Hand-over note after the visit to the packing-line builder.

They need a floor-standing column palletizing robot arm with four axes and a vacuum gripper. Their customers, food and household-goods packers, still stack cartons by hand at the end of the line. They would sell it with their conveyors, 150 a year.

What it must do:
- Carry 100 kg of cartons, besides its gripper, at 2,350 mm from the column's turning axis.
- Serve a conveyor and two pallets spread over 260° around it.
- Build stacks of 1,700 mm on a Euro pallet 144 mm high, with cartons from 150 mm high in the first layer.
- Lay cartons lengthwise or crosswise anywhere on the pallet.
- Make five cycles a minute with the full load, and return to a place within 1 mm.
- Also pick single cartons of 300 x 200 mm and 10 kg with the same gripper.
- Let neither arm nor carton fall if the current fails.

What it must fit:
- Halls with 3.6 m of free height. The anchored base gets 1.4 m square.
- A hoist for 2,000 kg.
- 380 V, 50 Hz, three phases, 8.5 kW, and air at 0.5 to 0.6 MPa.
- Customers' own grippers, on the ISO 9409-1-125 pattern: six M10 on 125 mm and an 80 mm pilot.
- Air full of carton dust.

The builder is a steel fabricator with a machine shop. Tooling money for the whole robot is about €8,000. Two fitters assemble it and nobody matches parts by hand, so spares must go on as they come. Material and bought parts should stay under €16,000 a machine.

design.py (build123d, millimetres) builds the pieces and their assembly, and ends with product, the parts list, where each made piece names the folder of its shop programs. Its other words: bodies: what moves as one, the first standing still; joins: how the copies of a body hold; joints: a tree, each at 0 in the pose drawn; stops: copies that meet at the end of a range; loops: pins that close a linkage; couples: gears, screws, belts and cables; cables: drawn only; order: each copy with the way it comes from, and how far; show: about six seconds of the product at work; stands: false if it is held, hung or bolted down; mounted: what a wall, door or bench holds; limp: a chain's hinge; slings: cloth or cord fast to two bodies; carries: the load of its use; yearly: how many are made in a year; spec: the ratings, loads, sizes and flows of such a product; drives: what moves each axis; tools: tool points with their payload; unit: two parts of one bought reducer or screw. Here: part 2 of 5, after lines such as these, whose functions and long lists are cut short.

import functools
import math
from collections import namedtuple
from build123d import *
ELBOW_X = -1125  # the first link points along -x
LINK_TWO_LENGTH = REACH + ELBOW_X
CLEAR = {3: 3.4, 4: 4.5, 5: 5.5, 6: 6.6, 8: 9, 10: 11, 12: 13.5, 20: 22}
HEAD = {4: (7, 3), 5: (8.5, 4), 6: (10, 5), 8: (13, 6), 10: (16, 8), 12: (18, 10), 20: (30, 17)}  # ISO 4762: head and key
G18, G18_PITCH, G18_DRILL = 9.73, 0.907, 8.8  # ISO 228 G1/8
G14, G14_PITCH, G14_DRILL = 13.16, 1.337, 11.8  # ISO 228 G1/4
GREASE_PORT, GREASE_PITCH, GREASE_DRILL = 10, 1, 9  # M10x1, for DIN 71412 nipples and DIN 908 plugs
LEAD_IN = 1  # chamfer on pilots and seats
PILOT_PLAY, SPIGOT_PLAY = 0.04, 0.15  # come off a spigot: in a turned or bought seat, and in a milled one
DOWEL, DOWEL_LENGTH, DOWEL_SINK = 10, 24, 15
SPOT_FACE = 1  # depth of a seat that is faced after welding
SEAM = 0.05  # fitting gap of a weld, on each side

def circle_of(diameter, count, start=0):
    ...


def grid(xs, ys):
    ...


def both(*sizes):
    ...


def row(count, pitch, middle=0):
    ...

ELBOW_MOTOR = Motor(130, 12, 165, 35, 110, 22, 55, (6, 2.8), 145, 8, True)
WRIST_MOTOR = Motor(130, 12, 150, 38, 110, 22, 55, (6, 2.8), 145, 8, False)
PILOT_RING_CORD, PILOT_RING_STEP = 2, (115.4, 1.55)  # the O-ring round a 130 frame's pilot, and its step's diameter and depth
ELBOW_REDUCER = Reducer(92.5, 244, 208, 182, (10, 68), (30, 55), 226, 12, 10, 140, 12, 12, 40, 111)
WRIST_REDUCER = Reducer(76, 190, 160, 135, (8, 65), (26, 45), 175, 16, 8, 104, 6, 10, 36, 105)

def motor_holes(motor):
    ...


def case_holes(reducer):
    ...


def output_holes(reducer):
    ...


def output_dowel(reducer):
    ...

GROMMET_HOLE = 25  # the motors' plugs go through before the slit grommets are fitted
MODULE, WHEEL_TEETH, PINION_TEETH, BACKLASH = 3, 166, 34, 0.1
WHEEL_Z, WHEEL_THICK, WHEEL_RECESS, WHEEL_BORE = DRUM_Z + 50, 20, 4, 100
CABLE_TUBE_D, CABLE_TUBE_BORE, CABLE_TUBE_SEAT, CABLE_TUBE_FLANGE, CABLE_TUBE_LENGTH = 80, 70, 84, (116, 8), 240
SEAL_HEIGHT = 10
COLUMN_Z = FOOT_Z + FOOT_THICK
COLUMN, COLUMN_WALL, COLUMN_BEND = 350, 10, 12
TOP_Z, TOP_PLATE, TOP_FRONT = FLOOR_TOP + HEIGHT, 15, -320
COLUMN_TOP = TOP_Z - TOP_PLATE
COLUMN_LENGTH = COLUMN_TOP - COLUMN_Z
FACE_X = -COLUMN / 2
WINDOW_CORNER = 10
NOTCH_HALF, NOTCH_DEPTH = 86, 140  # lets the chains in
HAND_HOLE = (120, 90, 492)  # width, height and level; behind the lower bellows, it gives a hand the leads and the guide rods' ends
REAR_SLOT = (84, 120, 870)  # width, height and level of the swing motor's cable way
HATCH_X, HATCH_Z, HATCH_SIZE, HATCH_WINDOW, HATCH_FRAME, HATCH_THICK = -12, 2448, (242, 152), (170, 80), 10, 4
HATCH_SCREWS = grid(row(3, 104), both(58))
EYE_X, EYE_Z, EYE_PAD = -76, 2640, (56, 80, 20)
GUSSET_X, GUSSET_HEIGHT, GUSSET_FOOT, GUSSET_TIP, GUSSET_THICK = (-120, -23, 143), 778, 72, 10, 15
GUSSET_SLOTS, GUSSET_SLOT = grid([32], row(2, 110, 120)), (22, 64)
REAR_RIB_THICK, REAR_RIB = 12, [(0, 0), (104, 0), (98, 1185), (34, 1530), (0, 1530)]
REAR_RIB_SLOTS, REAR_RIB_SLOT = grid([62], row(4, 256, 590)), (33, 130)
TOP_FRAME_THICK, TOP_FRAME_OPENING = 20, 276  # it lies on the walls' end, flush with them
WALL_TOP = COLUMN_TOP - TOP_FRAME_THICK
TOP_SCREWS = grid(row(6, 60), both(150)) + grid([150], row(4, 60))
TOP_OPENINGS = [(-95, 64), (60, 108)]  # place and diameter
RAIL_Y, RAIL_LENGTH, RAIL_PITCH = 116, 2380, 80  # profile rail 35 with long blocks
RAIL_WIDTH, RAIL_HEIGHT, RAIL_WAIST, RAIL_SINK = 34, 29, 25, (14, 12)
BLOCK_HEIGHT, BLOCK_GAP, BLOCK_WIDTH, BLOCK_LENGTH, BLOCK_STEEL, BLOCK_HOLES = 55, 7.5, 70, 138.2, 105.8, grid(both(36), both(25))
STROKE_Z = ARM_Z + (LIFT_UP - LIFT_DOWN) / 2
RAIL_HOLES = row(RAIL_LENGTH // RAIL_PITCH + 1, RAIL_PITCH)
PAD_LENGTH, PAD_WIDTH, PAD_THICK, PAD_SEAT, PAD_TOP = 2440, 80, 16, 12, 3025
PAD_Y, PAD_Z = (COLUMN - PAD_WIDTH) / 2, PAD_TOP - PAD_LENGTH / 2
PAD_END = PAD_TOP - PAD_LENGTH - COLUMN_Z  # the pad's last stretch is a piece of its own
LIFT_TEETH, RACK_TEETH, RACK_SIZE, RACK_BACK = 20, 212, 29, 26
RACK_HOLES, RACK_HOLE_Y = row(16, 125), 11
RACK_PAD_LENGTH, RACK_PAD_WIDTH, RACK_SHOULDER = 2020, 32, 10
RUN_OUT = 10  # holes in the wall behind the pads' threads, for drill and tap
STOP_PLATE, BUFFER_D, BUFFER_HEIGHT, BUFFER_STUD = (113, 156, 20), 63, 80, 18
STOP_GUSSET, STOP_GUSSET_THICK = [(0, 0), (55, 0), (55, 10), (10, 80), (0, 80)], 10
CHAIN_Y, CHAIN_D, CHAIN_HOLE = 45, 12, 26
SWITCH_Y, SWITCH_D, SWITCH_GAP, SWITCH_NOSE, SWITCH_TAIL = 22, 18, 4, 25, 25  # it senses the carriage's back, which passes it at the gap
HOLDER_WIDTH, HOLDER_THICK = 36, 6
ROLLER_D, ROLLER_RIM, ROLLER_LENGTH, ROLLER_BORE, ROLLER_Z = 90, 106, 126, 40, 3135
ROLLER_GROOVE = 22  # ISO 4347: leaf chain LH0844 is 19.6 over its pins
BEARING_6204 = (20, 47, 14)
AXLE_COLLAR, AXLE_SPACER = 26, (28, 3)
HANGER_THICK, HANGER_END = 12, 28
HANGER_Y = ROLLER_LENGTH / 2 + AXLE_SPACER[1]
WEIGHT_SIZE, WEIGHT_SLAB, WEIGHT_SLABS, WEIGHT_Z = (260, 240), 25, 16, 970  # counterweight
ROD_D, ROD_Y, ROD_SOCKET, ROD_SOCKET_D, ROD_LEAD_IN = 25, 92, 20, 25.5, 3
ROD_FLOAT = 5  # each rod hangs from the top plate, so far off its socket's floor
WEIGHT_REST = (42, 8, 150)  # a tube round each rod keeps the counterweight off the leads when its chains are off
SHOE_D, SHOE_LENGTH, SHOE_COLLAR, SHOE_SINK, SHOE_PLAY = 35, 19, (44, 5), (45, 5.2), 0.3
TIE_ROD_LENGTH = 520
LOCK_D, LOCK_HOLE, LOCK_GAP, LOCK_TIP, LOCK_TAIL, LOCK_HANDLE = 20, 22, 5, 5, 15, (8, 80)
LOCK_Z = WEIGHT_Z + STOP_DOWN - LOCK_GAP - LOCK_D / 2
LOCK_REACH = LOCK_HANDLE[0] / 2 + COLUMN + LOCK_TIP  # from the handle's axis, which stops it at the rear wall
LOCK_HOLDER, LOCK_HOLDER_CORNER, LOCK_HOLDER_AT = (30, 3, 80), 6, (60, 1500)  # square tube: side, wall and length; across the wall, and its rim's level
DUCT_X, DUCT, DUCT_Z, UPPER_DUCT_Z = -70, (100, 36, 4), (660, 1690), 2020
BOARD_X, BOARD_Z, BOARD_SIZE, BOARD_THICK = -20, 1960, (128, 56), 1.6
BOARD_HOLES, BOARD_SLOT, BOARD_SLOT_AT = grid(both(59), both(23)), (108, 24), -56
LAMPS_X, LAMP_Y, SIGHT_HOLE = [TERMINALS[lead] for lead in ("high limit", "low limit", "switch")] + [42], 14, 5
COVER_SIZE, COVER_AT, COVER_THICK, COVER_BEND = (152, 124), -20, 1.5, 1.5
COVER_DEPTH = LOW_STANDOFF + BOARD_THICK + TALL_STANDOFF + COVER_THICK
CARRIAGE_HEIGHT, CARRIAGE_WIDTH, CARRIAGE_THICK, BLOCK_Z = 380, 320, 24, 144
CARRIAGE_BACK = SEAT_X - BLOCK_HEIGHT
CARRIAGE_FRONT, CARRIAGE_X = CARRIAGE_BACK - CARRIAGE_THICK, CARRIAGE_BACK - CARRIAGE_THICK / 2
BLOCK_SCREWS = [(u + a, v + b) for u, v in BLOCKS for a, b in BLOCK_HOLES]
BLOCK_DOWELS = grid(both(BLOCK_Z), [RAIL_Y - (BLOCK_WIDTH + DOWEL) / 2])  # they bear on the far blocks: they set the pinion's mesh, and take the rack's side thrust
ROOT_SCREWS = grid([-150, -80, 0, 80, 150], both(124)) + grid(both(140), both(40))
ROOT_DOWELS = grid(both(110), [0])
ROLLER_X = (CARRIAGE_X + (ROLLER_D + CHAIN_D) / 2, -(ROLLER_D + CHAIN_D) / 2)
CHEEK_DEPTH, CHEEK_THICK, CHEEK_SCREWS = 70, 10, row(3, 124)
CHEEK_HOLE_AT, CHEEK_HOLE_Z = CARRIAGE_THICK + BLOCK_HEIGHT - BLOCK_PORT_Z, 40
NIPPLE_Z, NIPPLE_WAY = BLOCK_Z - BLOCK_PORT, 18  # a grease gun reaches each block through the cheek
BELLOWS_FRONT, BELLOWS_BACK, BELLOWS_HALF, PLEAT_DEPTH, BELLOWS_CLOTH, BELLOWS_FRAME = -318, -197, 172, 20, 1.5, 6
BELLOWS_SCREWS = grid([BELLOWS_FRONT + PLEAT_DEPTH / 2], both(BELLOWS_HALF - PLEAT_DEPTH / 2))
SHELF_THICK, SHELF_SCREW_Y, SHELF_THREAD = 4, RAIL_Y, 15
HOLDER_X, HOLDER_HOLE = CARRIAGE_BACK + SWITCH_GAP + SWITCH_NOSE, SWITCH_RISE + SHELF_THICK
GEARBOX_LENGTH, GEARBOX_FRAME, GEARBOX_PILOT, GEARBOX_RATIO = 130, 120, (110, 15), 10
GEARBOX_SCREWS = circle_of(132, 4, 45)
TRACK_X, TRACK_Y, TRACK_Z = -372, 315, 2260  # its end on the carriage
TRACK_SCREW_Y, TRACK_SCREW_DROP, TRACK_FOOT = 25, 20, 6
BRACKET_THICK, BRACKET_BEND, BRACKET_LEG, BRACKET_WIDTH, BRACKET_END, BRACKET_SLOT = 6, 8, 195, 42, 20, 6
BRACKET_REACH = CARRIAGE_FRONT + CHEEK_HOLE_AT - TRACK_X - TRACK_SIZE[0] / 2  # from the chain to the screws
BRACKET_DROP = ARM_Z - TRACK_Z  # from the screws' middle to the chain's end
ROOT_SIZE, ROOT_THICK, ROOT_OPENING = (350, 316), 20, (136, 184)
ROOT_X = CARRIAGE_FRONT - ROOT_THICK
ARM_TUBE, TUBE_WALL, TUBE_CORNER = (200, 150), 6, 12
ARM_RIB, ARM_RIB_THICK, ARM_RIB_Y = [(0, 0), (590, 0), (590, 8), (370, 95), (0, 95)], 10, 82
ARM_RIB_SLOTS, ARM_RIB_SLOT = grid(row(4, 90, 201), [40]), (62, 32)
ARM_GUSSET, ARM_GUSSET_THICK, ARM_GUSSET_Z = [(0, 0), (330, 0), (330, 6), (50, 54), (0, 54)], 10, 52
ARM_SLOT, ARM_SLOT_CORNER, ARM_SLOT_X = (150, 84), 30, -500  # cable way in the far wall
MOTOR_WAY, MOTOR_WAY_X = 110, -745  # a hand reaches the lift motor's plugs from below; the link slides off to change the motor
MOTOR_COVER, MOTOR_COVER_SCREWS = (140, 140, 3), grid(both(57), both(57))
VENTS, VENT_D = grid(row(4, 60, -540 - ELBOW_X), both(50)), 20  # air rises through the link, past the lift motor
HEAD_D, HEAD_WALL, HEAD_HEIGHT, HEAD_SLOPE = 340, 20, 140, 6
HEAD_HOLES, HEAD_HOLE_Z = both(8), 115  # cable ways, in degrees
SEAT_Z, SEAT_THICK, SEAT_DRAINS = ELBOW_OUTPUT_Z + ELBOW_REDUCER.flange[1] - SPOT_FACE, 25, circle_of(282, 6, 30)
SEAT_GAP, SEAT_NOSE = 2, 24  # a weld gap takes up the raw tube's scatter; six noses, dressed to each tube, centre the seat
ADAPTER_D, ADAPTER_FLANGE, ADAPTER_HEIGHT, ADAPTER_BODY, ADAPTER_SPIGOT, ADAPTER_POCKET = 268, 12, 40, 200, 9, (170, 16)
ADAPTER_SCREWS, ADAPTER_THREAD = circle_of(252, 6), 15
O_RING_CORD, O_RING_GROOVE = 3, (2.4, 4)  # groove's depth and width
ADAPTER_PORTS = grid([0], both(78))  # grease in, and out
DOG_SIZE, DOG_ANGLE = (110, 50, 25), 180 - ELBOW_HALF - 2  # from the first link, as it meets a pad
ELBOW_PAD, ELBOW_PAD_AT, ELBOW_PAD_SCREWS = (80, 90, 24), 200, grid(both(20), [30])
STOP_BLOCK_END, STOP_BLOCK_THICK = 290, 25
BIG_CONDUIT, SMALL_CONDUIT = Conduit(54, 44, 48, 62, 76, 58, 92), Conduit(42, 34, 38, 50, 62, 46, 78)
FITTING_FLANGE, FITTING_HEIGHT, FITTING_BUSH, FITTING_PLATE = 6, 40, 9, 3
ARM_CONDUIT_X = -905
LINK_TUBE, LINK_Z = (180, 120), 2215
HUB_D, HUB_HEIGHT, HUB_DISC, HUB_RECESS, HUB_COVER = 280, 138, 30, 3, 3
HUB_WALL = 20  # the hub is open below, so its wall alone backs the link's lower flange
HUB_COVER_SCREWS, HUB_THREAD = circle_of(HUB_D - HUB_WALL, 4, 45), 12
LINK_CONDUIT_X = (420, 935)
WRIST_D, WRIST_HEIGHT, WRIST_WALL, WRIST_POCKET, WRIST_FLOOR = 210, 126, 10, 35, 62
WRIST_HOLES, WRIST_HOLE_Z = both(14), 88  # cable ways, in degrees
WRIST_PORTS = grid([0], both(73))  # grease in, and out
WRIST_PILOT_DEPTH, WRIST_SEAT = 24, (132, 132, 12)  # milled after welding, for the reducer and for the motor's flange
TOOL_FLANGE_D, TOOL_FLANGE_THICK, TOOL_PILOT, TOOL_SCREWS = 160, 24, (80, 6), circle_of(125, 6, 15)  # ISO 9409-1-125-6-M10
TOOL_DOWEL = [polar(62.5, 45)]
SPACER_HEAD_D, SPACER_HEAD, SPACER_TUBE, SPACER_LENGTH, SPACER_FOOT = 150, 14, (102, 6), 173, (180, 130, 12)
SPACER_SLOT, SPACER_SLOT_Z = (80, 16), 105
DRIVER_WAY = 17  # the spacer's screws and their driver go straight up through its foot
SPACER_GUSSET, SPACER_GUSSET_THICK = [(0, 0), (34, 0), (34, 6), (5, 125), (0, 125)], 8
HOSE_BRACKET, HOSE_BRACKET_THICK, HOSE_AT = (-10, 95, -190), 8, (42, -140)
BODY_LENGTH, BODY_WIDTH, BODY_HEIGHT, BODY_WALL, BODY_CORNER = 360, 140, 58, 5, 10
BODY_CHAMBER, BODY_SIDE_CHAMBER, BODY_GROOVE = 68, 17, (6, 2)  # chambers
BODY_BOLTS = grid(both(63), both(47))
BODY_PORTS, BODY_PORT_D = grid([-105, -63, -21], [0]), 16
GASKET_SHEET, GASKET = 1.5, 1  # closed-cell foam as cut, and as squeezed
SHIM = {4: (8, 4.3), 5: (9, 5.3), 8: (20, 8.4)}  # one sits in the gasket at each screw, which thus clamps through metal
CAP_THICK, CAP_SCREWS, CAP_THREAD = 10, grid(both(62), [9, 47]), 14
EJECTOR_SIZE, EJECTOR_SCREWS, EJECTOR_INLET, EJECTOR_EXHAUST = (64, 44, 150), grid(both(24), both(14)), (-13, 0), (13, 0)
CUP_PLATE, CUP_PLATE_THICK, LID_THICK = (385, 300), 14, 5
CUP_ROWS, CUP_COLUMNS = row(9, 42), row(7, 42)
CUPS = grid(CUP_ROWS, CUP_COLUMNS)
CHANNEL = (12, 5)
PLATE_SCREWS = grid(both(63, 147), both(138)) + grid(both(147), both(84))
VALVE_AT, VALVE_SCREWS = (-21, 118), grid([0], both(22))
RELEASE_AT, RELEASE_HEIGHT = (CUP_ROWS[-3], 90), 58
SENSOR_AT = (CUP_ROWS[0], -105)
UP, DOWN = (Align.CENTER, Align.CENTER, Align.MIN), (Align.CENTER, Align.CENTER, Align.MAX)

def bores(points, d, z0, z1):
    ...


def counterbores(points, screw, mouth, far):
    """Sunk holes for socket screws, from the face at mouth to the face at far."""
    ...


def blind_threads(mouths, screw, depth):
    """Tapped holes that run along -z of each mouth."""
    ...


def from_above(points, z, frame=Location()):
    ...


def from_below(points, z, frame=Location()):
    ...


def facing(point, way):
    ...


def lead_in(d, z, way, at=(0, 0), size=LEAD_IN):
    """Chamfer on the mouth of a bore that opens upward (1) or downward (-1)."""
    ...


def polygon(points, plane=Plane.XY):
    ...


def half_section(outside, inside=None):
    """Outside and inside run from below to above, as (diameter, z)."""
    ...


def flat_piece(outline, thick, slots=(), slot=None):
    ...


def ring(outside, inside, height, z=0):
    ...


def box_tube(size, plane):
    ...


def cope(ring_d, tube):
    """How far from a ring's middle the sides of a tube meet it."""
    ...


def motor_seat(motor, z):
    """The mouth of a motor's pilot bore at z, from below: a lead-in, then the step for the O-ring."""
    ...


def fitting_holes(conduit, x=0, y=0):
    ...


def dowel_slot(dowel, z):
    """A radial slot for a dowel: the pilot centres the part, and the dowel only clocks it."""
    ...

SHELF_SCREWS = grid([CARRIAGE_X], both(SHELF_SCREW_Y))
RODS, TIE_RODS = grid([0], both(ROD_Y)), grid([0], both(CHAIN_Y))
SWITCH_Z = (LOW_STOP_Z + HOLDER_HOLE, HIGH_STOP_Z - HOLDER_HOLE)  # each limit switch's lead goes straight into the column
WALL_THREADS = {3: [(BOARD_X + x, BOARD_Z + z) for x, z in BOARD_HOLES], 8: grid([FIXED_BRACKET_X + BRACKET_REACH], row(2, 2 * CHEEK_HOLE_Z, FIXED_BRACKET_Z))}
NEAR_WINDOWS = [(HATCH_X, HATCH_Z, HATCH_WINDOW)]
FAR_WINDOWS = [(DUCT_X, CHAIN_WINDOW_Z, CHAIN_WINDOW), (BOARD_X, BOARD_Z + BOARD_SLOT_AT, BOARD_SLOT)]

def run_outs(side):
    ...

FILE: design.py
def column_half(side, windows, threads):
    """A channel, bent from plate, that stands in the column's coordinates on the near (-1) or far (1) side."""
    with BuildPart() as half:
        with BuildSketch(Plane.XY.offset(COLUMN_Z)):
            RectangleRounded(COLUMN, COLUMN, COLUMN_BEND + COLUMN_WALL)
            RectangleRounded(COLUMN - 2 * COLUMN_WALL, COLUMN - 2 * COLUMN_WALL, COLUMN_BEND, mode=Mode.SUBTRACT)
            with Locations((0, side * (COLUMN / 2 + SEAM))):
                Rectangle(COLUMN, COLUMN, mode=Mode.INTERSECT)
        extrude(amount=WALL_TOP - COLUMN_Z)
        with BuildSketch(Plane.YZ):
            with Locations((0, COLUMN_TOP)):
                RectangleRounded(2 * NOTCH_HALF, 2 * NOTCH_DEPTH, WINDOW_CORNER)
            with Locations((0, HAND_HOLE[2])):
                RectangleRounded(*HAND_HOLE[:2], WINDOW_CORNER)
            with Locations(*run_outs(side)):
                Circle(RUN_OUT / 2)
            if side > 0:
                with Locations(*grid([SWITCH_Y], SWITCH_Z)):
                    Circle(GROMMET_HOLE / 2)
        extrude(amount=-COLUMN, mode=Mode.SUBTRACT)
        with BuildSketch(Plane.YZ):
            with Locations((0, LOCK_Z)):
                Circle(LOCK_HOLE / 2)
        extrude(amount=COLUMN, both=True, mode=Mode.SUBTRACT)
        with BuildSketch(Plane.YZ):
            with Locations((0, REAR_SLOT[2])):
                RectangleRounded(*REAR_SLOT[:2], WINDOW_CORNER)
        extrude(amount=COLUMN, mode=Mode.SUBTRACT)
        with BuildSketch(Plane.XZ):
            for x, z, size in windows:
                with Locations((x, z)):
                    RectangleRounded(*size, WINDOW_CORNER)
            for screw, points in threads.items():
                with Locations(*points):
                    Circle(screw / 2)
        extrude(amount=-side * COLUMN, mode=Mode.SUBTRACT)
    return half.part


def make_near_column_half():
    return column_half(-1, NEAR_WINDOWS, {})


def make_far_column_half():
    return column_half(1, FAR_WINDOWS, WALL_THREADS)


def make_column_gusset():
    return flat_piece([(0, 0), (GUSSET_FOOT, 0), (GUSSET_TIP, GUSSET_HEIGHT), (0, GUSSET_HEIGHT)], GUSSET_THICK, GUSSET_SLOTS, GUSSET_SLOT)


def make_rear_rib():
    return flat_piece(REAR_RIB, REAR_RIB_THICK, REAR_RIB_SLOTS, REAR_RIB_SLOT)


def make_top_frame():
    with BuildPart() as frame:
        with BuildSketch():
            RectangleRounded(COLUMN, COLUMN, COLUMN_BEND + COLUMN_WALL)
            RectangleRounded(TOP_FRAME_OPENING, TOP_FRAME_OPENING, WINDOW_CORNER, mode=Mode.SUBTRACT)
            Rectangle(COLUMN, 2 * NOTCH_HALF, align=(Align.MAX, Align.CENTER), mode=Mode.SUBTRACT)
        extrude(amount=TOP_FRAME_THICK)
        bores(TOP_SCREWS, 8, 0, TOP_FRAME_THICK)
    return frame.part


PAD_SHOULDER_Y = RAIL_Y + RAIL_WIDTH / 2 - PAD_Y


def pad_holes(side):
    return grid([u + STROKE_Z - PAD_Z for u in RAIL_HOLES], [side * (RAIL_Y - PAD_Y)])


def rail_pad(side):
    """Flat bar with the rail's seat milled into it; the shoulder lies toward the column's corner."""
    with BuildPart() as pad:
        Box(PAD_LENGTH, PAD_WIDTH, PAD_THICK, align=UP)
        with Locations((0, side * (PAD_SHOULDER_Y - PAD_WIDTH / 2), PAD_SEAT)):
            Box(PAD_LENGTH, PAD_WIDTH, PAD_THICK, align=UP, mode=Mode.SUBTRACT)
        bores(pad_holes(side), 8, 0, PAD_SEAT)
    return pad.part


def make_near_rail_pad():
    return rail_pad(-1)


def make_far_rail_pad():
    return rail_pad(1)


def make_pad_end():
    with BuildPart() as end:
        Box(PAD_END, PAD_WIDTH, PAD_THICK, align=UP)
    return end.part


def make_rack_pad():
    with BuildPart() as pad:
        with Locations((0, -RACK_SHOULDER, 0)):
            Box(RACK_PAD_LENGTH, RACK_PAD_WIDTH, PAD_THICK, align=(Align.CENTER, Align.MIN, Align.MIN))
        with Locations((0, 0, PAD_SEAT)):
            Box(RACK_PAD_LENGTH, RACK_PAD_WIDTH, PAD_THICK, align=(Align.CENTER, Align.MIN, Align.MIN), mode=Mode.SUBTRACT)
        bores(grid(RACK_HOLES, [RACK_HOLE_Y]), 8, 0, PAD_SEAT)
    return pad.part


STOP_X = CARRIAGE_X - FACE_X


def make_stop_bracket():
    with BuildPart() as bracket:
        Box(*STOP_PLATE, align=(Align.MAX, Align.CENTER, Align.MIN))
        bores([(STOP_X, 0)], 12, 0, STOP_PLATE[2])
        bores(grid([STOP_X], both(CHAIN_Y)), CHAIN_HOLE, 0, STOP_PLATE[2])
    return bracket.part


def make_stop_gusset():
    return flat_piece(STOP_GUSSET, STOP_GUSSET_THICK)


def make_switch_holder():
    with BuildPart() as holder:
        with BuildSketch():
            Rectangle(HOLDER_HOLE + HOLDER_WIDTH / 2, HOLDER_WIDTH, align=(Align.MIN, Align.CENTER))
            fillet(vertices().group_by(Axis.X)[-1], 10)
        extrude(amount=HOLDER_THICK)
        bores([(HOLDER_HOLE, 0)], SWITCH_D, 0, HOLDER_THICK)
    return holder.part


def make_hatch_frame():
    with BuildPart() as frame:
        with BuildSketch():
            RectangleRounded(*HATCH_SIZE, 4)
            RectangleRounded(*HATCH_WINDOW, WINDOW_CORNER, mode=Mode.SUBTRACT)
        extrude(amount=HATCH_FRAME)
        bores(HATCH_SCREWS, 8, 0, HATCH_FRAME)
    return frame.part


def make_hatch():
    with BuildPart() as hatch:
        with BuildSketch():
            RectangleRounded(*HATCH_SIZE, 4)
        extrude(amount=HATCH_THICK)
        bores(HATCH_SCREWS, CLEAR[8], 0, HATCH_THICK)
    return hatch.part


def make_lifting_pad():
    with BuildPart() as pad:
        with BuildSketch():
            RectangleRounded(*EYE_PAD[:2], 5)
        extrude(amount=EYE_PAD[2])
        bores([(0, 0)], 16, 0, EYE_PAD[2])
    return pad.part


def make_cable_duct():
    with BuildPart() as duct:
        Box(DUCT[0], DUCT[1], DUCT_Z[1] - DUCT_Z[0], align=(Align.CENTER, Align.MIN, Align.MIN))
        with Locations((0, DUCT[2], 0)):
            Box(DUCT[0] - 2 * DUCT[2], DUCT[1], DUCT_Z[1] - DUCT_Z[0], align=(Align.CENTER, Align.MIN, Align.MIN), mode=Mode.SUBTRACT)
    return duct.part


def make_top_plate():
    with BuildPart() as plate:
        with BuildSketch():
            with Locations((TOP_FRONT, 0)):
                Rectangle(COLUMN / 2 - TOP_FRONT, COLUMN, align=(Align.MIN, Align.CENTER))
            fillet(vertices().group_by(Axis.X)[-1], COLUMN_BEND + COLUMN_WALL)
        extrude(amount=TOP_PLATE)
        for x, d in TOP_OPENINGS:
            bores([(x, 0)], d, 0, TOP_PLATE)
        bores(TOP_SCREWS, CLEAR[8], 0, TOP_PLATE)
        bores(RODS, CLEAR[10], 0, TOP_PLATE)
        bores(BELLOWS_SCREWS, CLEAR[5], 0, TOP_PLATE)
    return plate.part


def make_roller_hanger():
    drop = COLUMN_TOP - ROLLER_Z
    with BuildPart() as hanger:
        with BuildSketch():
            with Locations((ROLLER_X[0] - HANGER_END, -HANGER_END)):
                Rectangle(ROLLER_X[1] - ROLLER_X[0] + 2 * HANGER_END, drop + HANGER_END, align=Align.MIN)
            fillet(vertices().group_by(Axis.Y)[0], HANGER_END - 8)
        extrude(amount=HANGER_THICK)
        bores(grid(ROLLER_X, [0]), CLEAR[10], 0, HANGER_THICK)
    return hanger.part


ROLLER_OUTSIDE = [(ROLLER_RIM - 2 * LEAD_IN, -ROLLER_LENGTH / 2), (ROLLER_RIM, LEAD_IN - ROLLER_LENGTH / 2), (ROLLER_RIM, ROLLER_LENGTH / 2 - LEAD_IN), (ROLLER_RIM - 2 * LEAD_IN, ROLLER_LENGTH / 2)]
ROLLER_SEAT = ROLLER_LENGTH / 2 - BEARING_6204[2]
ROLLER_HALF = [(ROLLER_BORE, ROLLER_SEAT), (BEARING_6204[1] - 0.02, ROLLER_SEAT), (BEARING_6204[1] - 0.02, ROLLER_LENGTH / 2 - LEAD_IN), (BEARING_6204[1] + 2 * LEAD_IN, ROLLER_LENGTH / 2)]
ROLLER_INSIDE = [(d, -z) for d, z in ROLLER_HALF[::-1]] + ROLLER_HALF
AXLE_HALF = [(AXLE_COLLAR, ROLLER_SEAT), (BEARING_6204[0] + 0.01, ROLLER_SEAT), (BEARING_6204[0] + 0.01, HANGER_Y - 1.5), (BEARING_6204[0] - 2, HANGER_Y - 0.5)]
AXLE_OUTSIDE, AXLE_THREAD = [(d, -z) for d, z in AXLE_HALF[::-1]] + AXLE_HALF, 21


def make_chain_roller():
    with BuildPart() as roller:
        revolve(half_section(ROLLER_OUTSIDE, ROLLER_INSIDE), Axis.Z)
        for z in both(CHAIN_Y):
            add(ring(ROLLER_RIM + 2, ROLLER_D, ROLLER_GROOVE, z - ROLLER_GROOVE / 2), mode=Mode.SUBTRACT)
    return roller.part


def make_roller_axle():
    end = AXLE_OUTSIDE[-1][1]
    with BuildPart() as axle:
        revolve(half_section(AXLE_OUTSIDE), Axis.Z)
        blind_threads(from_above([(0, 0)], end) + from_below([(0, 0)], -end), 10, AXLE_THREAD)
    return axle.part


def weight_slab(rod_hole):
    with BuildPart() as slab:
        with BuildSketch():
            RectangleRounded(*WEIGHT_SIZE, 15)
        extrude(amount=WEIGHT_SLAB)
        bores(TIE_RODS, CLEAR[20], 0, WEIGHT_SLAB)
        bores(RODS, rod_hole, 0, WEIGHT_SLAB)
    return slab.part


@functools.cache
def make_weight_slab():
    return weight_slab(ROD_D + 7)


def make_weight_end():  # the next slab traps each shoe's collar
    with BuildPart() as slab:
        add(weight_slab(SHOE_D))
        bores(RODS, SHOE_SINK[0], 0, SHOE_SINK[1])
        for rod in RODS:
            lead_in(SHOE_D, SHOE_SINK[1], -1, rod)
    return slab.part


SHOE_BORE = ROD_D + SHOE_PLAY
SHOE_OUTSIDE = [(SHOE_D - 1, -SHOE_LENGTH), (SHOE_D + 0.08, 2 - SHOE_LENGTH), (SHOE_D + 0.08, 0), (SHOE_COLLAR[0], 0), SHOE_COLLAR]
SHOE_INSIDE = [(SHOE_BORE + 2 * LEAD_IN, -SHOE_LENGTH), (SHOE_BORE, LEAD_IN - SHOE_LENGTH), (SHOE_BORE, SHOE_COLLAR[1] - LEAD_IN), (SHOE_BORE + 2 * LEAD_IN, SHOE_COLLAR[1])]
ROD_LENGTH, ROD_THREAD = COLUMN_LENGTH + ROD_SOCKET - ROD_FLOAT, 24


def make_weight_shoe():
    with BuildPart() as shoe:
        revolve(half_section(SHOE_OUTSIDE, SHOE_INSIDE), Axis.Z)
    return shoe.part


def make_guide_rod():
    with BuildPart() as rod:
        Cylinder(ROD_D / 2, ROD_LENGTH, align=DOWN)
        blind_threads([Location()], 10, ROD_THREAD)
    return rod.part


def make_weight_rest():
    outside, wall, height = WEIGHT_REST
    return ring(outside, outside - 2 * wall, height)


LOCK_OUTSIDE = [(LOCK_D - 2 * LOCK_TIP, -LOCK_REACH), (LOCK_D, LOCK_TIP - LOCK_REACH), (LOCK_D, LOCK_TAIL - LEAD_IN), (LOCK_D - 2 * LEAD_IN, LOCK_TAIL)]


def make_lock_pin():
    with BuildPart() as pin:
        revolve(half_section(LOCK_OUTSIDE), Axis.Z)
        Cylinder(LOCK_HANDLE[0] / 2, 2 * LOCK_D, rotation=(90, 0, 0), mode=Mode.SUBTRACT)
    return pin.part


def make_lock_pin_holder():
    side, wall, length = LOCK_HOLDER
    with BuildPart() as holder:
        with BuildSketch():
            RectangleRounded(side, side, LOCK_HOLDER_CORNER)
            RectangleRounded(side - 2 * wall, side - 2 * wall, LOCK_HOLDER_CORNER - wall, mode=Mode.SUBTRACT)
        extrude(amount=-length)
    return holder.part


def make_junction_board():
    with BuildPart() as board:
        Box(*BOARD_SIZE, BOARD_THICK, align=UP)
        bores(BOARD_HOLES, 3.2, 0, BOARD_THICK)
    return board.part


COVER_HOLES = [(x, y - COVER_AT) for x, y in BOARD_HOLES]
SIGHT_HOLES = [(-x, LAMP_Y - COVER_AT) for x in LAMPS_X]
COVER_SKIRT = COVER_DEPTH - 0.5


def make_junction_cover():  # a tray with open corners
    outer = COVER_BEND + COVER_THICK
    with BuildPart() as cover:
        for plane, across, along in ((Plane.XZ, *COVER_SIZE), (Plane.YZ, *COVER_SIZE[::-1])):
            with BuildSketch(plane):
                with Locations((0, COVER_SKIRT)):
                    RectangleRounded(across, 2 * COVER_SKIRT, outer)
                    RectangleRounded(across - 2 * COVER_THICK, 2 * (COVER_SKIRT - COVER_THICK), COVER_BEND, mode=Mode.SUBTRACT)
                    Rectangle(across, COVER_SKIRT, align=(Align.CENTER, Align.MIN), mode=Mode.SUBTRACT)
            extrude(amount=along / 2 - outer, both=True)
        bores(COVER_HOLES, CLEAR[3], 0, COVER_THICK)
        bores(SIGHT_HOLES, SIGHT_HOLE, 0, COVER_THICK)
    return cover.part


# ---------------------------------------------------------------- carriage: x up, y across, z toward the arm
EDGE_THREADS = [  # screw, depth, mouths with their outward way
    (6, 14, [((u, side * CARRIAGE_WIDTH / 2, CARRIAGE_THICK / 2), (0, side, 0)) for u in CHEEK_SCREWS for side in (-1, 1)]),
    (8, SHELF_THREAD, [((side * CARRIAGE_HEIGHT / 2, v, CARRIAGE_THICK / 2), (side, 0, 0)) for v in both(SHELF_SCREW_Y) for side in (-1, 1)]),
    (12, 24, [((CARRIAGE_HEIGHT / 2, v, CARRIAGE_THICK / 2), (1, 0, 0)) for v in both(CHAIN_Y)])]


def make_carriage():
    with BuildPart() as plate:
        Box(CARRIAGE_HEIGHT, CARRIAGE_WIDTH, CARRIAGE_THICK, align=UP)
        bores([(0, 0)], GEARBOX_PILOT[0], 0, CARRIAGE_THICK)
        lead_in(GEARBOX_PILOT[0], CARRIAGE_THICK, 1)
        counterbores(BLOCK_SCREWS, 8, CARRIAGE_THICK, 0)
        counterbores(GEARBOX_SCREWS, 8, 0, CARRIAGE_THICK)
        bores(ROOT_SCREWS, 12, 0, CARRIAGE_THICK)
        bores(ROOT_DOWELS + BLOCK_DOWELS, DOWEL, 0, CARRIAGE_THICK)
        for screw, depth, mouths in EDGE_THREADS:
            blind_threads([facing(*mouth) for mouth in mouths], screw, depth)
    return plate.part


CHEEK_SINKS, CHEEK_HOLES, CHEEK_WAYS = grid([CARRIAGE_THICK / 2], CHEEK_SCREWS), grid([CHEEK_HOLE_AT], both(CHEEK_HOLE_Z)), grid([CHEEK_HOLE_AT], both(NIPPLE_Z))
RACK_PORT = (CHEEK_HOLE_AT, 0)


def make_carriage_cheek():
    with BuildPart() as cheek:
        Box(CHEEK_DEPTH, CARRIAGE_HEIGHT, CHEEK_THICK, align=(Align.MIN, Align.CENTER, Align.MIN))
        counterbores(CHEEK_SINKS, 6, CHEEK_THICK, 0)
        bores(CHEEK_WAYS, NIPPLE_WAY, 0, CHEEK_THICK)
    return cheek.part


def make_far_cheek():  # it also carries the cable chain's bracket and the pinion's grease tube
    with BuildPart() as cheek:
        add(make_carriage_cheek())
        bores(CHEEK_HOLES, 8, 0, CHEEK_THICK)
        bores([RACK_PORT], GREASE_PORT, 0, CHEEK_THICK)
    return cheek.part


def make_bellows_shelf():
    with BuildPart() as shelf:
        with BuildSketch():
            with Locations((BELLOWS_FRONT, 0)):
                Rectangle(BELLOWS_BACK - BELLOWS_FRONT, 2 * BELLOWS_HALF, align=(Align.MIN, Align.CENTER))
            with Locations((CARRIAGE_BACK - 1, 0)):
                RectangleRounded(CHEEK_DEPTH, 2 * RAIL_Y + BLOCK_WIDTH + 6, 3, align=(Align.MIN, Align.CENTER), mode=Mode.SUBTRACT)
        extrude(amount=SHELF_THICK)
        bores(SHELF_SCREWS, CLEAR[8], 0, SHELF_THICK)
        bores(grid([CARRIAGE_X], both(CHAIN_Y)), CLEAR[12], 0, SHELF_THICK)
        bores(BELLOWS_SCREWS, CLEAR[5], 0, SHELF_THICK)
    return shelf.part


BRACKET_HOLES = grid([BRACKET_REACH], both(CHEEK_HOLE_Z))
BRACKET_WAYS = grid([BRACKET_REACH], [0, NIPPLE_Z])  # for the grease gun
BRACKET_LOW = -BRACKET_DROP - BRACKET_WIDTH
BRACKET_BASE = [(BRACKET_BEND + BRACKET_THICK, BRACKET_LOW), (BRACKET_REACH + BRACKET_END, BRACKET_LOW), (BRACKET_REACH + BRACKET_END, CHEEK_HOLE_Z + BRACKET_END),
                (BRACKET_REACH - BRACKET_END, CHEEK_HOLE_Z + BRACKET_END), (45, -BRACKET_DROP), (BRACKET_BEND + BRACKET_THICK, -BRACKET_DROP)]
BRACKET_SLOTS_Z = row(2, 2 * TRACK_SCREW_Y, TRACK_Y - (CARRIAGE_WIDTH / 2 + CHEEK_THICK + COLUMN / 2) / 2)


def make_track_bracket():  # it serves both ends of the cable chain; the chain lies at x = 0
    with BuildPart() as bracket:
        with BuildSketch(Plane.XY):
            add(polygon([(x, -y) for x, y in BRACKET_BASE]))
        extrude(amount=BRACKET_THICK, dir=(0, 0, 1))
        with BuildSketch(Plane.XZ.offset(-BRACKET_DROP)):
            outer = BRACKET_BEND + BRACKET_THICK
            RectangleRounded(4 * outer, 2 * BRACKET_LEG, outer, align=Align.MIN)
            with Locations((BRACKET_THICK, BRACKET_THICK)):
                RectangleRounded(4 * outer, 2 * BRACKET_LEG, BRACKET_BEND, align=Align.MIN, mode=Mode.SUBTRACT)
            Rectangle(outer, BRACKET_LEG, align=Align.MIN, mode=Mode.INTERSECT)
        extrude(amount=-BRACKET_WIDTH)
        bores(BRACKET_HOLES, CLEAR[8], 0, BRACKET_THICK)
        bores(BRACKET_WAYS, NIPPLE_WAY, 0, BRACKET_THICK)
        with BuildSketch(Plane.YZ):
            with Locations(*grid([BRACKET_DROP + TRACK_SCREW_DROP], BRACKET_SLOTS_Z)):
                SlotCenterToCenter(BRACKET_SLOT, CLEAR[6], rotation=90)
        extrude(amount=BRACKET_THICK, mode=Mode.SUBTRACT)
    return bracket.part


# ---------------------------------------------------------------- first link
def make_root_plate():
    with BuildPart() as plate:
        with BuildSketch():
            RectangleRounded(*ROOT_SIZE, 6)
            RectangleRounded(*ROOT_OPENING, 6, mode=Mode.SUBTRACT)
        extrude(amount=ROOT_THICK)
        bores(ROOT_SCREWS, CLEAR[12], 0, ROOT_THICK)
        bores(ROOT_DOWELS, DOWEL, 0, ROOT_THICK)
    return plate.part


MOTOR_WAY_AT = (MOTOR_WAY_X - ELBOW_X, 0)
MOTOR_COVER_HOLES = [(MOTOR_WAY_AT[0] + x, y) for x, y in MOTOR_COVER_SCREWS]


def beside_dog(side, along, aside):
    """A point by the dog as it meets the near (-1) or far (1) pad: along it from the elbow, and aside from its flank."""
    return tuple(Vector(along, -side * (DOG_SIZE[1] / 2 + aside)).rotate(Axis.Z, side * DOG_ANGLE))[:2]

ELBOW_PAD_HOLES = [beside_dog(side, ELBOW_PAD_AT + x, ELBOW_PAD[1] / 2 + y) for side in (-1, 1) for x, y in ELBOW_PAD_SCREWS]


def make_first_link_tube():  # measured from the elbow
    with BuildPart() as tube:
        extrude(box_tube(ARM_TUBE, Plane.YZ.offset(cope(HEAD_D, ARM_TUBE))), ROOT_X - ELBOW_X - cope(HEAD_D, ARM_TUBE))
        Cylinder(HEAD_D / 2, 2 * ARM_TUBE[1], mode=Mode.SUBTRACT)
        bores([(ARM_CONDUIT_X - ELBOW_X, 0)], BIG_CONDUIT.hole, 0, ARM_TUBE[1])
        bores(fitting_holes(BIG_CONDUIT, ARM_CONDUIT_X - ELBOW_X), 5, 0, ARM_TUBE[1])
        with BuildSketch(Plane.XZ):
            with Locations((ARM_SLOT_X - ELBOW_X, 0)):
                RectangleRounded(*ARM_SLOT, ARM_SLOT_CORNER)
        extrude(amount=-ARM_TUBE[0], mode=Mode.SUBTRACT)
        bores([MOTOR_WAY_AT], MOTOR_WAY, -ARM_TUBE[1], 0)
        bores(VENTS, VENT_D, -ARM_TUBE[1], ARM_TUBE[1])
        bores(MOTOR_COVER_HOLES + ELBOW_PAD_HOLES, 6, -ARM_TUBE[1], 0)
    return tube.part


def make_motor_cover():
    with BuildPart() as cover:
        with BuildSketch():
            RectangleRounded(*MOTOR_COVER[:2], WINDOW_CORNER)
        extrude(amount=MOTOR_COVER[2])
        bores(MOTOR_COVER_SCREWS, CLEAR[6], 0, MOTOR_COVER[2])
    return cover.part


def make_arm_rib():
    return flat_piece(ARM_RIB, ARM_RIB_THICK, ARM_RIB_SLOTS, ARM_RIB_SLOT)


def make_arm_gusset():
    return flat_piece(ARM_GUSSET, ARM_GUSSET_THICK)


def make_elbow_stop_block():  # measured from the elbow
    inner, outer = (beside_dog(1, ELBOW_PAD_AT + x, ELBOW_PAD[1]) for x in both(ELBOW_PAD[0] / 2))
    half = [inner, outer, (STOP_BLOCK_END, outer[1])]
    return flat_piece([(x, -y) for x, y in half] + half[::-1], STOP_BLOCK_THICK)


def make_elbow_stop():  # polyurethane, 60 Shore D; it hangs on its screws, and the block takes the blow
    with BuildPart() as pad:
        Box(*ELBOW_PAD, align=UP)
        counterbores(ELBOW_PAD_SCREWS, 6, ELBOW_PAD[2], 0)
    return pad.part


def round_about(d, angles, z):
    return [facing((*polar(d / 2, a), z), (*polar(1, a), 0)) for a in angles]


def radial_holes(d, wall, angles, z):
    with Locations(*round_about(d, angles, z)):
        Cylinder(GROMMET_HOLE / 2, 2 * (wall + 2), mode=Mode.SUBTRACT)


HEAD_BORE = HEAD_D - 2 * HEAD_WALL


def make_elbow_head():
    with BuildPart() as head:
        add(ring(HEAD_D, HEAD_BORE, 2 * HEAD_HEIGHT))
        split(bisect_by=Plane.XY.offset(HEAD_HEIGHT).rotated((0, -HEAD_SLOPE, 0)), keep=Keep.BOTTOM)
        radial_holes(HEAD_D, HEAD_WALL, HEAD_HOLES, HEAD_HOLE_Z)
    return head.part


SEAT_FACES = (ADAPTER_D - 4, ADAPTER_D + 2)


def seat_outline():
    with BuildSketch() as outline:
        with PolarLocations(HEAD_BORE / 2, len(SEAT_DRAINS), 30):
            Rectangle(4 * SEAT_GAP, SEAT_NOSE)
        Circle(HEAD_BORE / 2 - SEAT_GAP)
        Circle(HEAD_BORE / 2 - SEAM, mode=Mode.INTERSECT)
    return outline.sketch


def make_elbow_seat():
    with BuildPart() as seat:
        extrude(seat_outline(), SEAT_THICK)
        bores([(0, 0)], ELBOW_REDUCER.pilot, 0, SEAT_THICK)
        bores([(0, 0)], SEAT_FACES[0], 0, SPOT_FACE)
        bores([(0, 0)], SEAT_FACES[1], SEAT_THICK - SPOT_FACE, SEAT_THICK)
        lead_in(ELBOW_REDUCER.pilot, SPOT_FACE, -1)
        lead_in(ELBOW_REDUCER.pilot, SEAT_THICK - SPOT_FACE, 1)
        bores(SEAT_DRAINS, CLEAR[6], 0, SEAT_THICK)
        bores(case_holes(ELBOW_REDUCER), 10, 0, SEAT_THICK)
        bores(ADAPTER_SCREWS, 8, 0, SEAT_THICK)
    return seat.part


SPIGOT_D = ELBOW_REDUCER.pilot - SPIGOT_PLAY
O_RING_SEAT, O_RING_Z = ELBOW_REDUCER.pilot - 2 * O_RING_GROOVE[0], -4
ADAPTER_OUTSIDE = [(SPIGOT_D - 2 * LEAD_IN, -ADAPTER_SPIGOT), (SPIGOT_D, LEAD_IN - ADAPTER_SPIGOT), (SPIGOT_D, 0), (ADAPTER_D, 0), (ADAPTER_D, ADAPTER_FLANGE), (ADAPTER_BODY, ADAPTER_FLANGE),
                   (ADAPTER_BODY, ADAPTER_HEIGHT - LEAD_IN), (ADAPTER_BODY - 2 * LEAD_IN, ADAPTER_HEIGHT)]
ADAPTER_INSIDE = [(ADAPTER_POCKET[0], -ADAPTER_SPIGOT), ADAPTER_POCKET, (ELBOW_MOTOR.pilot, ADAPTER_POCKET[1]), *motor_seat(ELBOW_MOTOR, ADAPTER_HEIGHT)]


def make_elbow_adapter():
    with BuildPart() as adapter:
        revolve(half_section(ADAPTER_OUTSIDE, ADAPTER_INSIDE), Axis.Z)
        add(ring(ADAPTER_D, O_RING_SEAT, O_RING_GROOVE[1], O_RING_Z - O_RING_GROOVE[1] / 2), mode=Mode.SUBTRACT)
        bores(ADAPTER_SCREWS, CLEAR[8], 0, ADAPTER_FLANGE)
        bores(ADAPTER_PORTS, GREASE_PORT, ADAPTER_POCKET[1], ADAPTER_HEIGHT)
        blind_threads(from_above(motor_holes(ELBOW_MOTOR), ADAPTER_HEIGHT), 8, ADAPTER_THREAD)
    return adapter.part


# ---------------------------------------------------------------- second link
LINK_ENDS = (cope(HUB_D, LINK_TUBE), LINK_TWO_LENGTH - cope(WRIST_D, LINK_TUBE))
LINK_CONDUITS = list(zip((BIG_CONDUIT, SMALL_CONDUIT), LINK_CONDUIT_X))
LINK_DRAINS = grid(LINK_CONDUIT_X, [0])  # under the conduits


def make_second_link_tube():  # measured from the elbow
    with BuildPart() as tube:
        extrude(box_tube(LINK_TUBE, Plane.YZ.offset(LINK_ENDS[0])), LINK_ENDS[1] - LINK_ENDS[0])
        bores([(0, 0)], HUB_D, -LINK_TUBE[1], LINK_TUBE[1])
        bores([(LINK_TWO_LENGTH, 0)], WRIST_D, -LINK_TUBE[1], LINK_TUBE[1])
        for conduit, x in LINK_CONDUITS:
            bores([(x, 0)], conduit.hole, 0, LINK_TUBE[1])
            bores(fitting_holes(conduit, x), 5, 0, LINK_TUBE[1])
        bores(LINK_DRAINS, CLEAR[8], -LINK_TUBE[1], 0)
    return tube.part


HUB_BORE = HUB_D - 2 * HUB_WALL
HUB_REGISTER = HUB_BORE + 4  # it cleans up the raw tube's bore, and takes the disc
HUB_INSIDE = [(HUB_BORE, 0), (HUB_BORE, HUB_HEIGHT - HUB_DISC), (HUB_REGISTER, HUB_HEIGHT - HUB_DISC), (HUB_REGISTER, HUB_HEIGHT - LEAD_IN), (HUB_REGISTER + 2 * LEAD_IN, HUB_HEIGHT)]


def make_elbow_hub():
    with BuildPart() as hub:
        revolve(half_section([(HUB_D, 0), (HUB_D, HUB_HEIGHT)], HUB_INSIDE), Axis.Z)
        blind_threads(from_below(HUB_COVER_SCREWS, 0), 5, HUB_THREAD)
    return hub.part


DISC_D, DISC_BORE, DISC_CLAMPS = HUB_REGISTER - 2 * SPIGOT_PLAY, 90, circle_of(212, 4, 45)


def make_hub_disc():
    with BuildPart() as disc:
        add(ring(DISC_D, DISC_BORE, HUB_DISC))
        bores([(0, 0)], ELBOW_REDUCER.hub, HUB_DISC - HUB_RECESS, HUB_DISC)
        lead_in(ELBOW_REDUCER.hub, HUB_DISC, 1)
        bores(output_holes(ELBOW_REDUCER), CLEAR[12], 0, HUB_DISC)
        bores(DISC_CLAMPS, CLEAR[8], 0, HUB_DISC)
        extrude(dowel_slot(output_dowel(ELBOW_REDUCER), 0), HUB_DISC, mode=Mode.SUBTRACT)
    return disc.part


def make_hub_cover():
    with BuildPart() as cover:
        Cylinder(HUB_D / 2 + 1, HUB_COVER, align=UP)
        bores(HUB_COVER_SCREWS, CLEAR[5], 0, HUB_COVER)
    return cover.part


def make_stop_dog():
    with BuildPart() as dog:
        Box(*DOG_SIZE, align=(Align.MIN, Align.CENTER, Align.MIN))
    return dog.part


def conduit_plate(conduit):
    with BuildPart() as plate:
        with BuildSketch():
            RectangleRounded(conduit.plate, conduit.plate, 6)
        extrude(amount=FITTING_PLATE)
        bores([(0, 0)], conduit.hole, 0, FITTING_PLATE)
        bores(fitting_holes(conduit), CLEAR[5], 0, FITTING_PLATE)
    return plate.part


def make_large_conduit_plate():
    return conduit_plate(BIG_CONDUIT)


def make_small_conduit_plate():
    return conduit_plate(SMALL_CONDUIT)


WRIST_OUTSIDE = [(WRIST_D - 2 * LEAD_IN, 0), (WRIST_D, LEAD_IN), (WRIST_D, WRIST_HEIGHT - LEAD_IN), (WRIST_D - 2 * LEAD_IN, WRIST_HEIGHT)]
WRIST_WELL, WRIST_WELL_Z, WRIST_CHAMBER = WRIST_D - 2 * WRIST_WALL, WRIST_FLOOR + SPOT_FACE, WRIST_REDUCER.pilot - 2
WRIST_INSIDE = [(WRIST_REDUCER.pilot + 2 * LEAD_IN, 0), (WRIST_REDUCER.pilot, LEAD_IN), (WRIST_REDUCER.pilot, WRIST_PILOT_DEPTH), (WRIST_CHAMBER, WRIST_PILOT_DEPTH), (WRIST_CHAMBER, WRIST_POCKET),
                (WRIST_MOTOR.pilot, WRIST_POCKET), *motor_seat(WRIST_MOTOR, WRIST_FLOOR)[:3], (PILOT_RING_STEP[0], WRIST_WELL_Z), (WRIST_WELL, WRIST_WELL_Z), (WRIST_WELL, WRIST_HEIGHT)]
WRIST_THREAD, WRIST_MOTOR_THREAD = 20, 16


def make_wrist_housing():
    with BuildPart() as housing:
        revolve(half_section(WRIST_OUTSIDE, WRIST_INSIDE), Axis.Z)
        with BuildSketch(Plane.XY.offset(WRIST_FLOOR)):
            RectangleRounded(*WRIST_SEAT)
        extrude(amount=SPOT_FACE, mode=Mode.SUBTRACT)
        blind_threads(from_below(case_holes(WRIST_REDUCER), 0), 8, WRIST_THREAD)
        blind_threads(from_above(motor_holes(WRIST_MOTOR), WRIST_FLOOR), 8, WRIST_MOTOR_THREAD)
        bores(WRIST_PORTS, GREASE_PORT, WRIST_POCKET, WRIST_WELL_Z)
        radial_holes(WRIST_D, WRIST_WALL, [180 + a for a in WRIST_HOLES], WRIST_HOLE_Z)
    return housing.part


# ---------------------------------------------------------------- tool
FLANGE_OUTSIDE = [(TOOL_FLANGE_D - 2 * LEAD_IN, 0), (TOOL_FLANGE_D, LEAD_IN), (TOOL_FLANGE_D, TOOL_FLANGE_THICK - LEAD_IN), (TOOL_FLANGE_D - 2 * LEAD_IN, TOOL_FLANGE_THICK)]
FLANGE_INSIDE = [(TOOL_PILOT[0] + 2 * LEAD_IN, 0), (TOOL_PILOT[0], LEAD_IN), (TOOL_PILOT[0], TOOL_FLANGE_THICK - HUB_RECESS), (WRIST_REDUCER.hub, TOOL_FLANGE_THICK - HUB_RECESS),
                 (WRIST_REDUCER.hub, TOOL_FLANGE_THICK - LEAD_IN), (WRIST_REDUCER.hub + 2 * LEAD_IN, TOOL_FLANGE_THICK)]


def make_tool_flange():
    with BuildPart() as flange:
        revolve(half_section(FLANGE_OUTSIDE, FLANGE_INSIDE), Axis.Z)
        counterbores(output_holes(WRIST_REDUCER), 10, 0, TOOL_FLANGE_THICK)
        bores(TOOL_SCREWS, 10, 0, TOOL_FLANGE_THICK)
        bores(TOOL_DOWEL, DOWEL, 0, TOOL_FLANGE_THICK)
    return flange.part


SPACER_OUTSIDE = [(SPACER_HEAD_D - 2 * LEAD_IN, 0), (SPACER_HEAD_D, LEAD_IN), (SPACER_HEAD_D, SPACER_HEAD), (TOOL_PILOT[0] - PILOT_PLAY, SPACER_HEAD),
                  (TOOL_PILOT[0] - PILOT_PLAY, SPACER_HEAD + TOOL_PILOT[1] - LEAD_IN), (TOOL_PILOT[0] - PILOT_PLAY - 2 * LEAD_IN, SPACER_HEAD + TOOL_PILOT[1])]


def make_spacer_head():
    with BuildPart() as head:
        revolve(half_section(SPACER_OUTSIDE), Axis.Z)
        bores(TOOL_SCREWS, CLEAR[10], 0, SPACER_HEAD)
        extrude(dowel_slot(TOOL_DOWEL, 0), SPACER_HEAD, mode=Mode.SUBTRACT)
    return head.part


def make_spacer_tube():
    with BuildPart() as tube:
        add(ring(SPACER_TUBE[0], SPACER_TUBE[0] - 2 * SPACER_TUBE[1], SPACER_LENGTH))
        with BuildSketch(Plane.XZ):
            with Locations((0, SPACER_SLOT_Z)):
                SlotOverall(*SPACER_SLOT, rotation=90)
        extrude(amount=SPACER_TUBE[0], mode=Mode.SUBTRACT)
    return tube.part


def make_spacer_foot():
    with BuildPart() as foot:
        with BuildSketch():
            RectangleRounded(*SPACER_FOOT[:2], 10)
        extrude(amount=SPACER_FOOT[2])
        bores(BODY_BOLTS, 8, 0, SPACER_FOOT[2])
        bores(TOOL_SCREWS, DRIVER_WAY, 0, SPACER_FOOT[2])
    return foot.part


def make_spacer_gusset():
    return flat_piece(SPACER_GUSSET, SPACER_GUSSET_THICK)


def make_hose_bracket():
    left, right, end = HOSE_BRACKET
    with BuildPart() as bracket:
        with BuildSketch():
            add(polygon([(left, -40), (left, end), (right, end), (right, -100), (30, -40)]))
            fillet(vertices().group_by(Axis.Y)[0], 6)
            Circle(SPACER_HEAD_D / 2 + 0.2, mode=Mode.SUBTRACT)
        extrude(amount=HOSE_BRACKET_THICK, dir=(0, 0, 1))
        bores([HOSE_AT], SMALL_CONDUIT.hole, 0, HOSE_BRACKET_THICK)
        bores(fitting_holes(SMALL_CONDUIT, *HOSE_AT), 5, 0, HOSE_BRACKET_THICK)
    return bracket.part


def body_outline(plane=Plane.XY):
    with BuildSketch(plane) as sketch:
        Rectangle(BODY_WIDTH, BODY_HEIGHT, align=(Align.CENTER, Align.MIN))
        fillet(sketch.vertices().group_by(Axis.Y)[-1], BODY_CORNER)
    return sketch.sketch


def body_section():
    """The extrusion: a vacuum chamber between two dry ones, and two grooves in each side."""
    with BuildSketch() as sketch:
        add(body_outline())
        with Locations((0, BODY_HEIGHT / 2)):
            RectangleRounded(BODY_CHAMBER, BODY_HEIGHT - 2 * BODY_WALL, 2, mode=Mode.SUBTRACT)
        with Locations(*grid(both(BODY_BOLTS[0][1]), [BODY_HEIGHT / 2])):
            RectangleRounded(BODY_SIDE_CHAMBER, BODY_HEIGHT - 2 * BODY_WALL, 2, mode=Mode.SUBTRACT)
        with Locations(*grid(both(BODY_WIDTH / 2), row(2, 16, BODY_HEIGHT / 2))):
            Rectangle(2 * BODY_GROOVE[1], BODY_GROOVE[0], mode=Mode.SUBTRACT)
    return sketch.sketch


def make_gripper_body():
    with BuildPart() as body:
        extrude(Plane.YZ * body_section(), BODY_LENGTH / 2, both=True)
        bores(BODY_BOLTS, CLEAR[8], 0, BODY_HEIGHT)
        bores(BODY_PORTS, BODY_PORT_D, 0, BODY_WALL)
        blind_threads([facing((side * BODY_LENGTH / 2, y, z), (side, 0, 0)) for y, z in CAP_SCREWS for side in (-1, 1)], 5, CAP_THREAD)
    return body.part


def on_cap(points):
    return [(x, y + BODY_HEIGHT / 2) for x, y in points]


CAP_PORTS, CAP_PORT_D = on_cap([EJECTOR_INLET, EJECTOR_EXHAUST]), 21
SHIM_HOLE = {screw: 0.95 * size[0] for screw, size in SHIM.items()}  # the foam grips the shim


def end_plate(thick, ported, holes=CLEAR):
    with BuildPart() as plate:
        extrude(body_outline(), thick)
        bores(CAP_SCREWS, holes[5], 0, thick)
        if ported:
            bores(on_cap(EJECTOR_SCREWS), holes[5], 0, thick)
            bores(CAP_PORTS, CAP_PORT_D, 0, thick)
    return plate.part


def make_end_cap():
    return end_plate(CAP_THICK, False)


def make_ejector_cap():
    return end_plate(CAP_THICK, True)


def make_cap_gasket():
    return end_plate(GASKET_SHEET, True, SHIM_HOLE)


VALVE_HOLES = [(VALVE_AT[0] + x, VALVE_AT[1] + y) for x, y in VALVE_SCREWS]


def make_cup_plate():
    with BuildPart() as plate:
        with BuildSketch():
            RectangleRounded(*CUP_PLATE, 4)
        extrude(amount=CUP_PLATE_THICK)
        with BuildSketch(Plane.XY.offset(CUP_PLATE_THICK)):  # a channel over each row, and one that joins them
            with Locations(*grid(CUP_ROWS, [0])):
                SlotCenterToCenter(2 * CUP_COLUMNS[-1], CHANNEL[0], rotation=90)
            SlotCenterToCenter(2 * CUP_ROWS[-1], CHANNEL[0])
        extrude(amount=-CHANNEL[1], mode=Mode.SUBTRACT)
        bores(CUPS, G18, 0, CUP_PLATE_THICK)
        bores(BODY_BOLTS, CLEAR[8], 0, CUP_PLATE_THICK)
        bores(PLATE_SCREWS + VALVE_HOLES, 4, 0, CUP_PLATE_THICK)
    return plate.part


def plate_cover(thick, holes=CLEAR):
    with BuildPart() as cover:
        with BuildSketch():
            RectangleRounded(*CUP_PLATE, 4)
        extrude(amount=thick)
        bores(BODY_BOLTS, holes[8], 0, thick)
        bores(BODY_PORTS, BODY_PORT_D, 0, thick)
        bores(PLATE_SCREWS + VALVE_HOLES, holes[4], 0, thick)
        bores([SENSOR_AT], G18, 0, thick)
        bores([RELEASE_AT], G14, 0, thick)
    return cover.part


def make_plate_lid():
    return plate_cover(LID_THICK)


def make_plate_gasket():
    return plate_cover(GASKET_SHEET, SHIM_HOLE)


def make_body_gasket():
    with BuildPart() as gasket:
        Box(BODY_LENGTH, BODY_WIDTH, GASKET_SHEET, align=UP)
        bores(BODY_BOLTS, SHIM_HOLE[8], 0, GASKET_SHEET)
        bores(BODY_PORTS, BODY_PORT_D, 0, GASKET_SHEET)
    return gasket.part


# ---------------------------------------------------------------- standard parts
def shank(d, length):
    return [(d - 1.2, -length), (d, 0.6 - length), (d, 0)]


def hexagon(across, z0, z1, mode=Mode.ADD):
    with BuildSketch(Plane.XY.offset(z0)) as sketch:
        RegularPolygon(across / 2, 6, major_radius=False)
    extrude(sketch.sketch, z1 - z0, mode=mode)


@functools.cache
def socket_screw(d, length):  # ISO 4762
    head, key = HEAD[d]
    with BuildPart() as screw:
        revolve(half_section(shank(d, length) + [(head, 0), (head, 0.9 * d), (head - 0.2 * d, d)]), Axis.Z)
        hexagon(key, 0.45 * d, d, Mode.SUBTRACT)
    return screw.part


@functools.cache
def button_screw(d, length):  # ISO 7380
    head, height, key = {3: (5.7, 1.65, 2), 4: (7.6, 2.2, 2.5), 8: (14, 4.4, 5)}[d]
    with BuildPart() as screw:
        revolve(half_section(shank(d, length) + [(head, 0), (head, 0.15 * height), (0.8 * head, 0.65 * height), (0.45 * head, height)]), Axis.Z)
        hexagon(key, 0.35 * height, height, Mode.SUBTRACT)
    return screw.part


def nut(d, across, height):
    with BuildPart() as piece:
        hexagon(across, 0, height)
        bores([(0, 0)], d, 0, height)
    return piece.part


def make_dowel(d=DOWEL, length=DOWEL_LENGTH):  # ISO 2338
    with BuildPart() as pin:
        Cylinder(d / 2, length, align=UP)
        chamfer(pin.edges().filter_by(GeomType.CIRCLE), 1)
    return pin.part


def make_tie_rod():
    with BuildPart() as rod:
        Cylinder(10, TIE_ROD_LENGTH, align=DOWN)
    return rod.part


def bearing_rings(size, balls=False):
    """With balls, the inner ring carries their track, which lies in the outer ring's groove."""
    d, outside, width = size
    middle, track = d + 0.32 * (outside - d), d + 0.7 * (outside - d)
    with BuildPart() as inner:
        add(ring(middle, d, width))
        if balls:
            add(ring(track, d, width / 2, width / 4))
    with BuildPart() as outer:
        add(ring(outside, middle + 0.1, width))
        if balls:
            bores([(0, 0)], track + 0.1, width / 4 - 0.02, 3 * width / 4 + 0.02)
    return inner.part, outer.part


def circlip(outside, inside, thick):
    with BuildPart() as clip:
        add(ring(outside, inside, thick))
        Box(outside, 0.12 * outside, thick, align=(Align.MIN, Align.CENTER, Align.MIN), mode=Mode.SUBTRACT)
    return clip.part


def make_lip_seal():  # its open side and lip face the drum's grease
    d, outside = CABLE_TUBE_D, WHEEL_BORE
    with BuildPart() as seal:
        revolve(half_section([(outside, 0), (outside, SEAL_HEIGHT)], [(outside - 4, 0), (outside - 4, SEAL_HEIGHT - 2), (d + 6, SEAL_HEIGHT - 2), (d + 5, 2), (d + 2, 2), (d, 3), (d, 4), (d + 2, SEAL_HEIGHT)]), Axis.Z)
    return seal.part


def make_o_ring():
    with BuildPart() as o_ring:
        Torus((O_RING_SEAT + ELBOW_REDUCER.pilot) / 4, O_RING_CORD / 2)
    return o_ring.part


def make_motor_o_ring():
    with BuildPart() as o_ring:
        Torus((ELBOW_MOTOR.pilot + PILOT_RING_CORD) / 2, PILOT_RING_CORD / 2)
    return o_ring.part


@functools.cache
def grease_nipple(d, across):  # DIN 71412 A
    with BuildPart() as nipple:
        revolve(half_section([(d, -5.5), (d, 0), (6, 3), (5, 6), (6.5, 8), (4, 10)]), Axis.Z)
        hexagon(across, 0, 3)
    return nipple.part


GREASE_TUBE = CARRIAGE_WIDTH / 2 + CHEEK_THICK - MODULE * (LIFT_TEETH - 1) / 2


def make_grease_tube():  # its nozzle lies beside the lift pinion's teeth, and feeds them and the rack
    with BuildPart() as tube:
        add(grease_nipple(GREASE_PORT, 11))
        Cylinder(3, GREASE_TUBE, align=DOWN)
    return tube.part


def screw_plug(d, length, collar, key):  # DIN 908
    with BuildPart() as plug:
        revolve(half_section([(d, -length), (d, 0), (collar, 0), (collar, 3)]), Axis.Z)
        hexagon(key, -4, 3, Mode.SUBTRACT)
    return plug.part


def make_outlet_plug():  # DIN 906
    with BuildPart() as plug:
        Cylinder(G14 / 2, 10, align=DOWN)
        hexagon(7, -5, 0, Mode.SUBTRACT)
    return plug.part


def make_air_fitting():
    with BuildPart() as fitting:
        revolve(half_section([(G14, -7), (G14, 0), (16.8, 0), (16.8, 21), (15, 21), (15, 24)]), Axis.Z)
        hexagon(17, 0, 5.5)
        bores([(0, 0)], 7.5, -7, 24)
        bores([(0, 0)], 10, 3, 24)
    return fitting.part
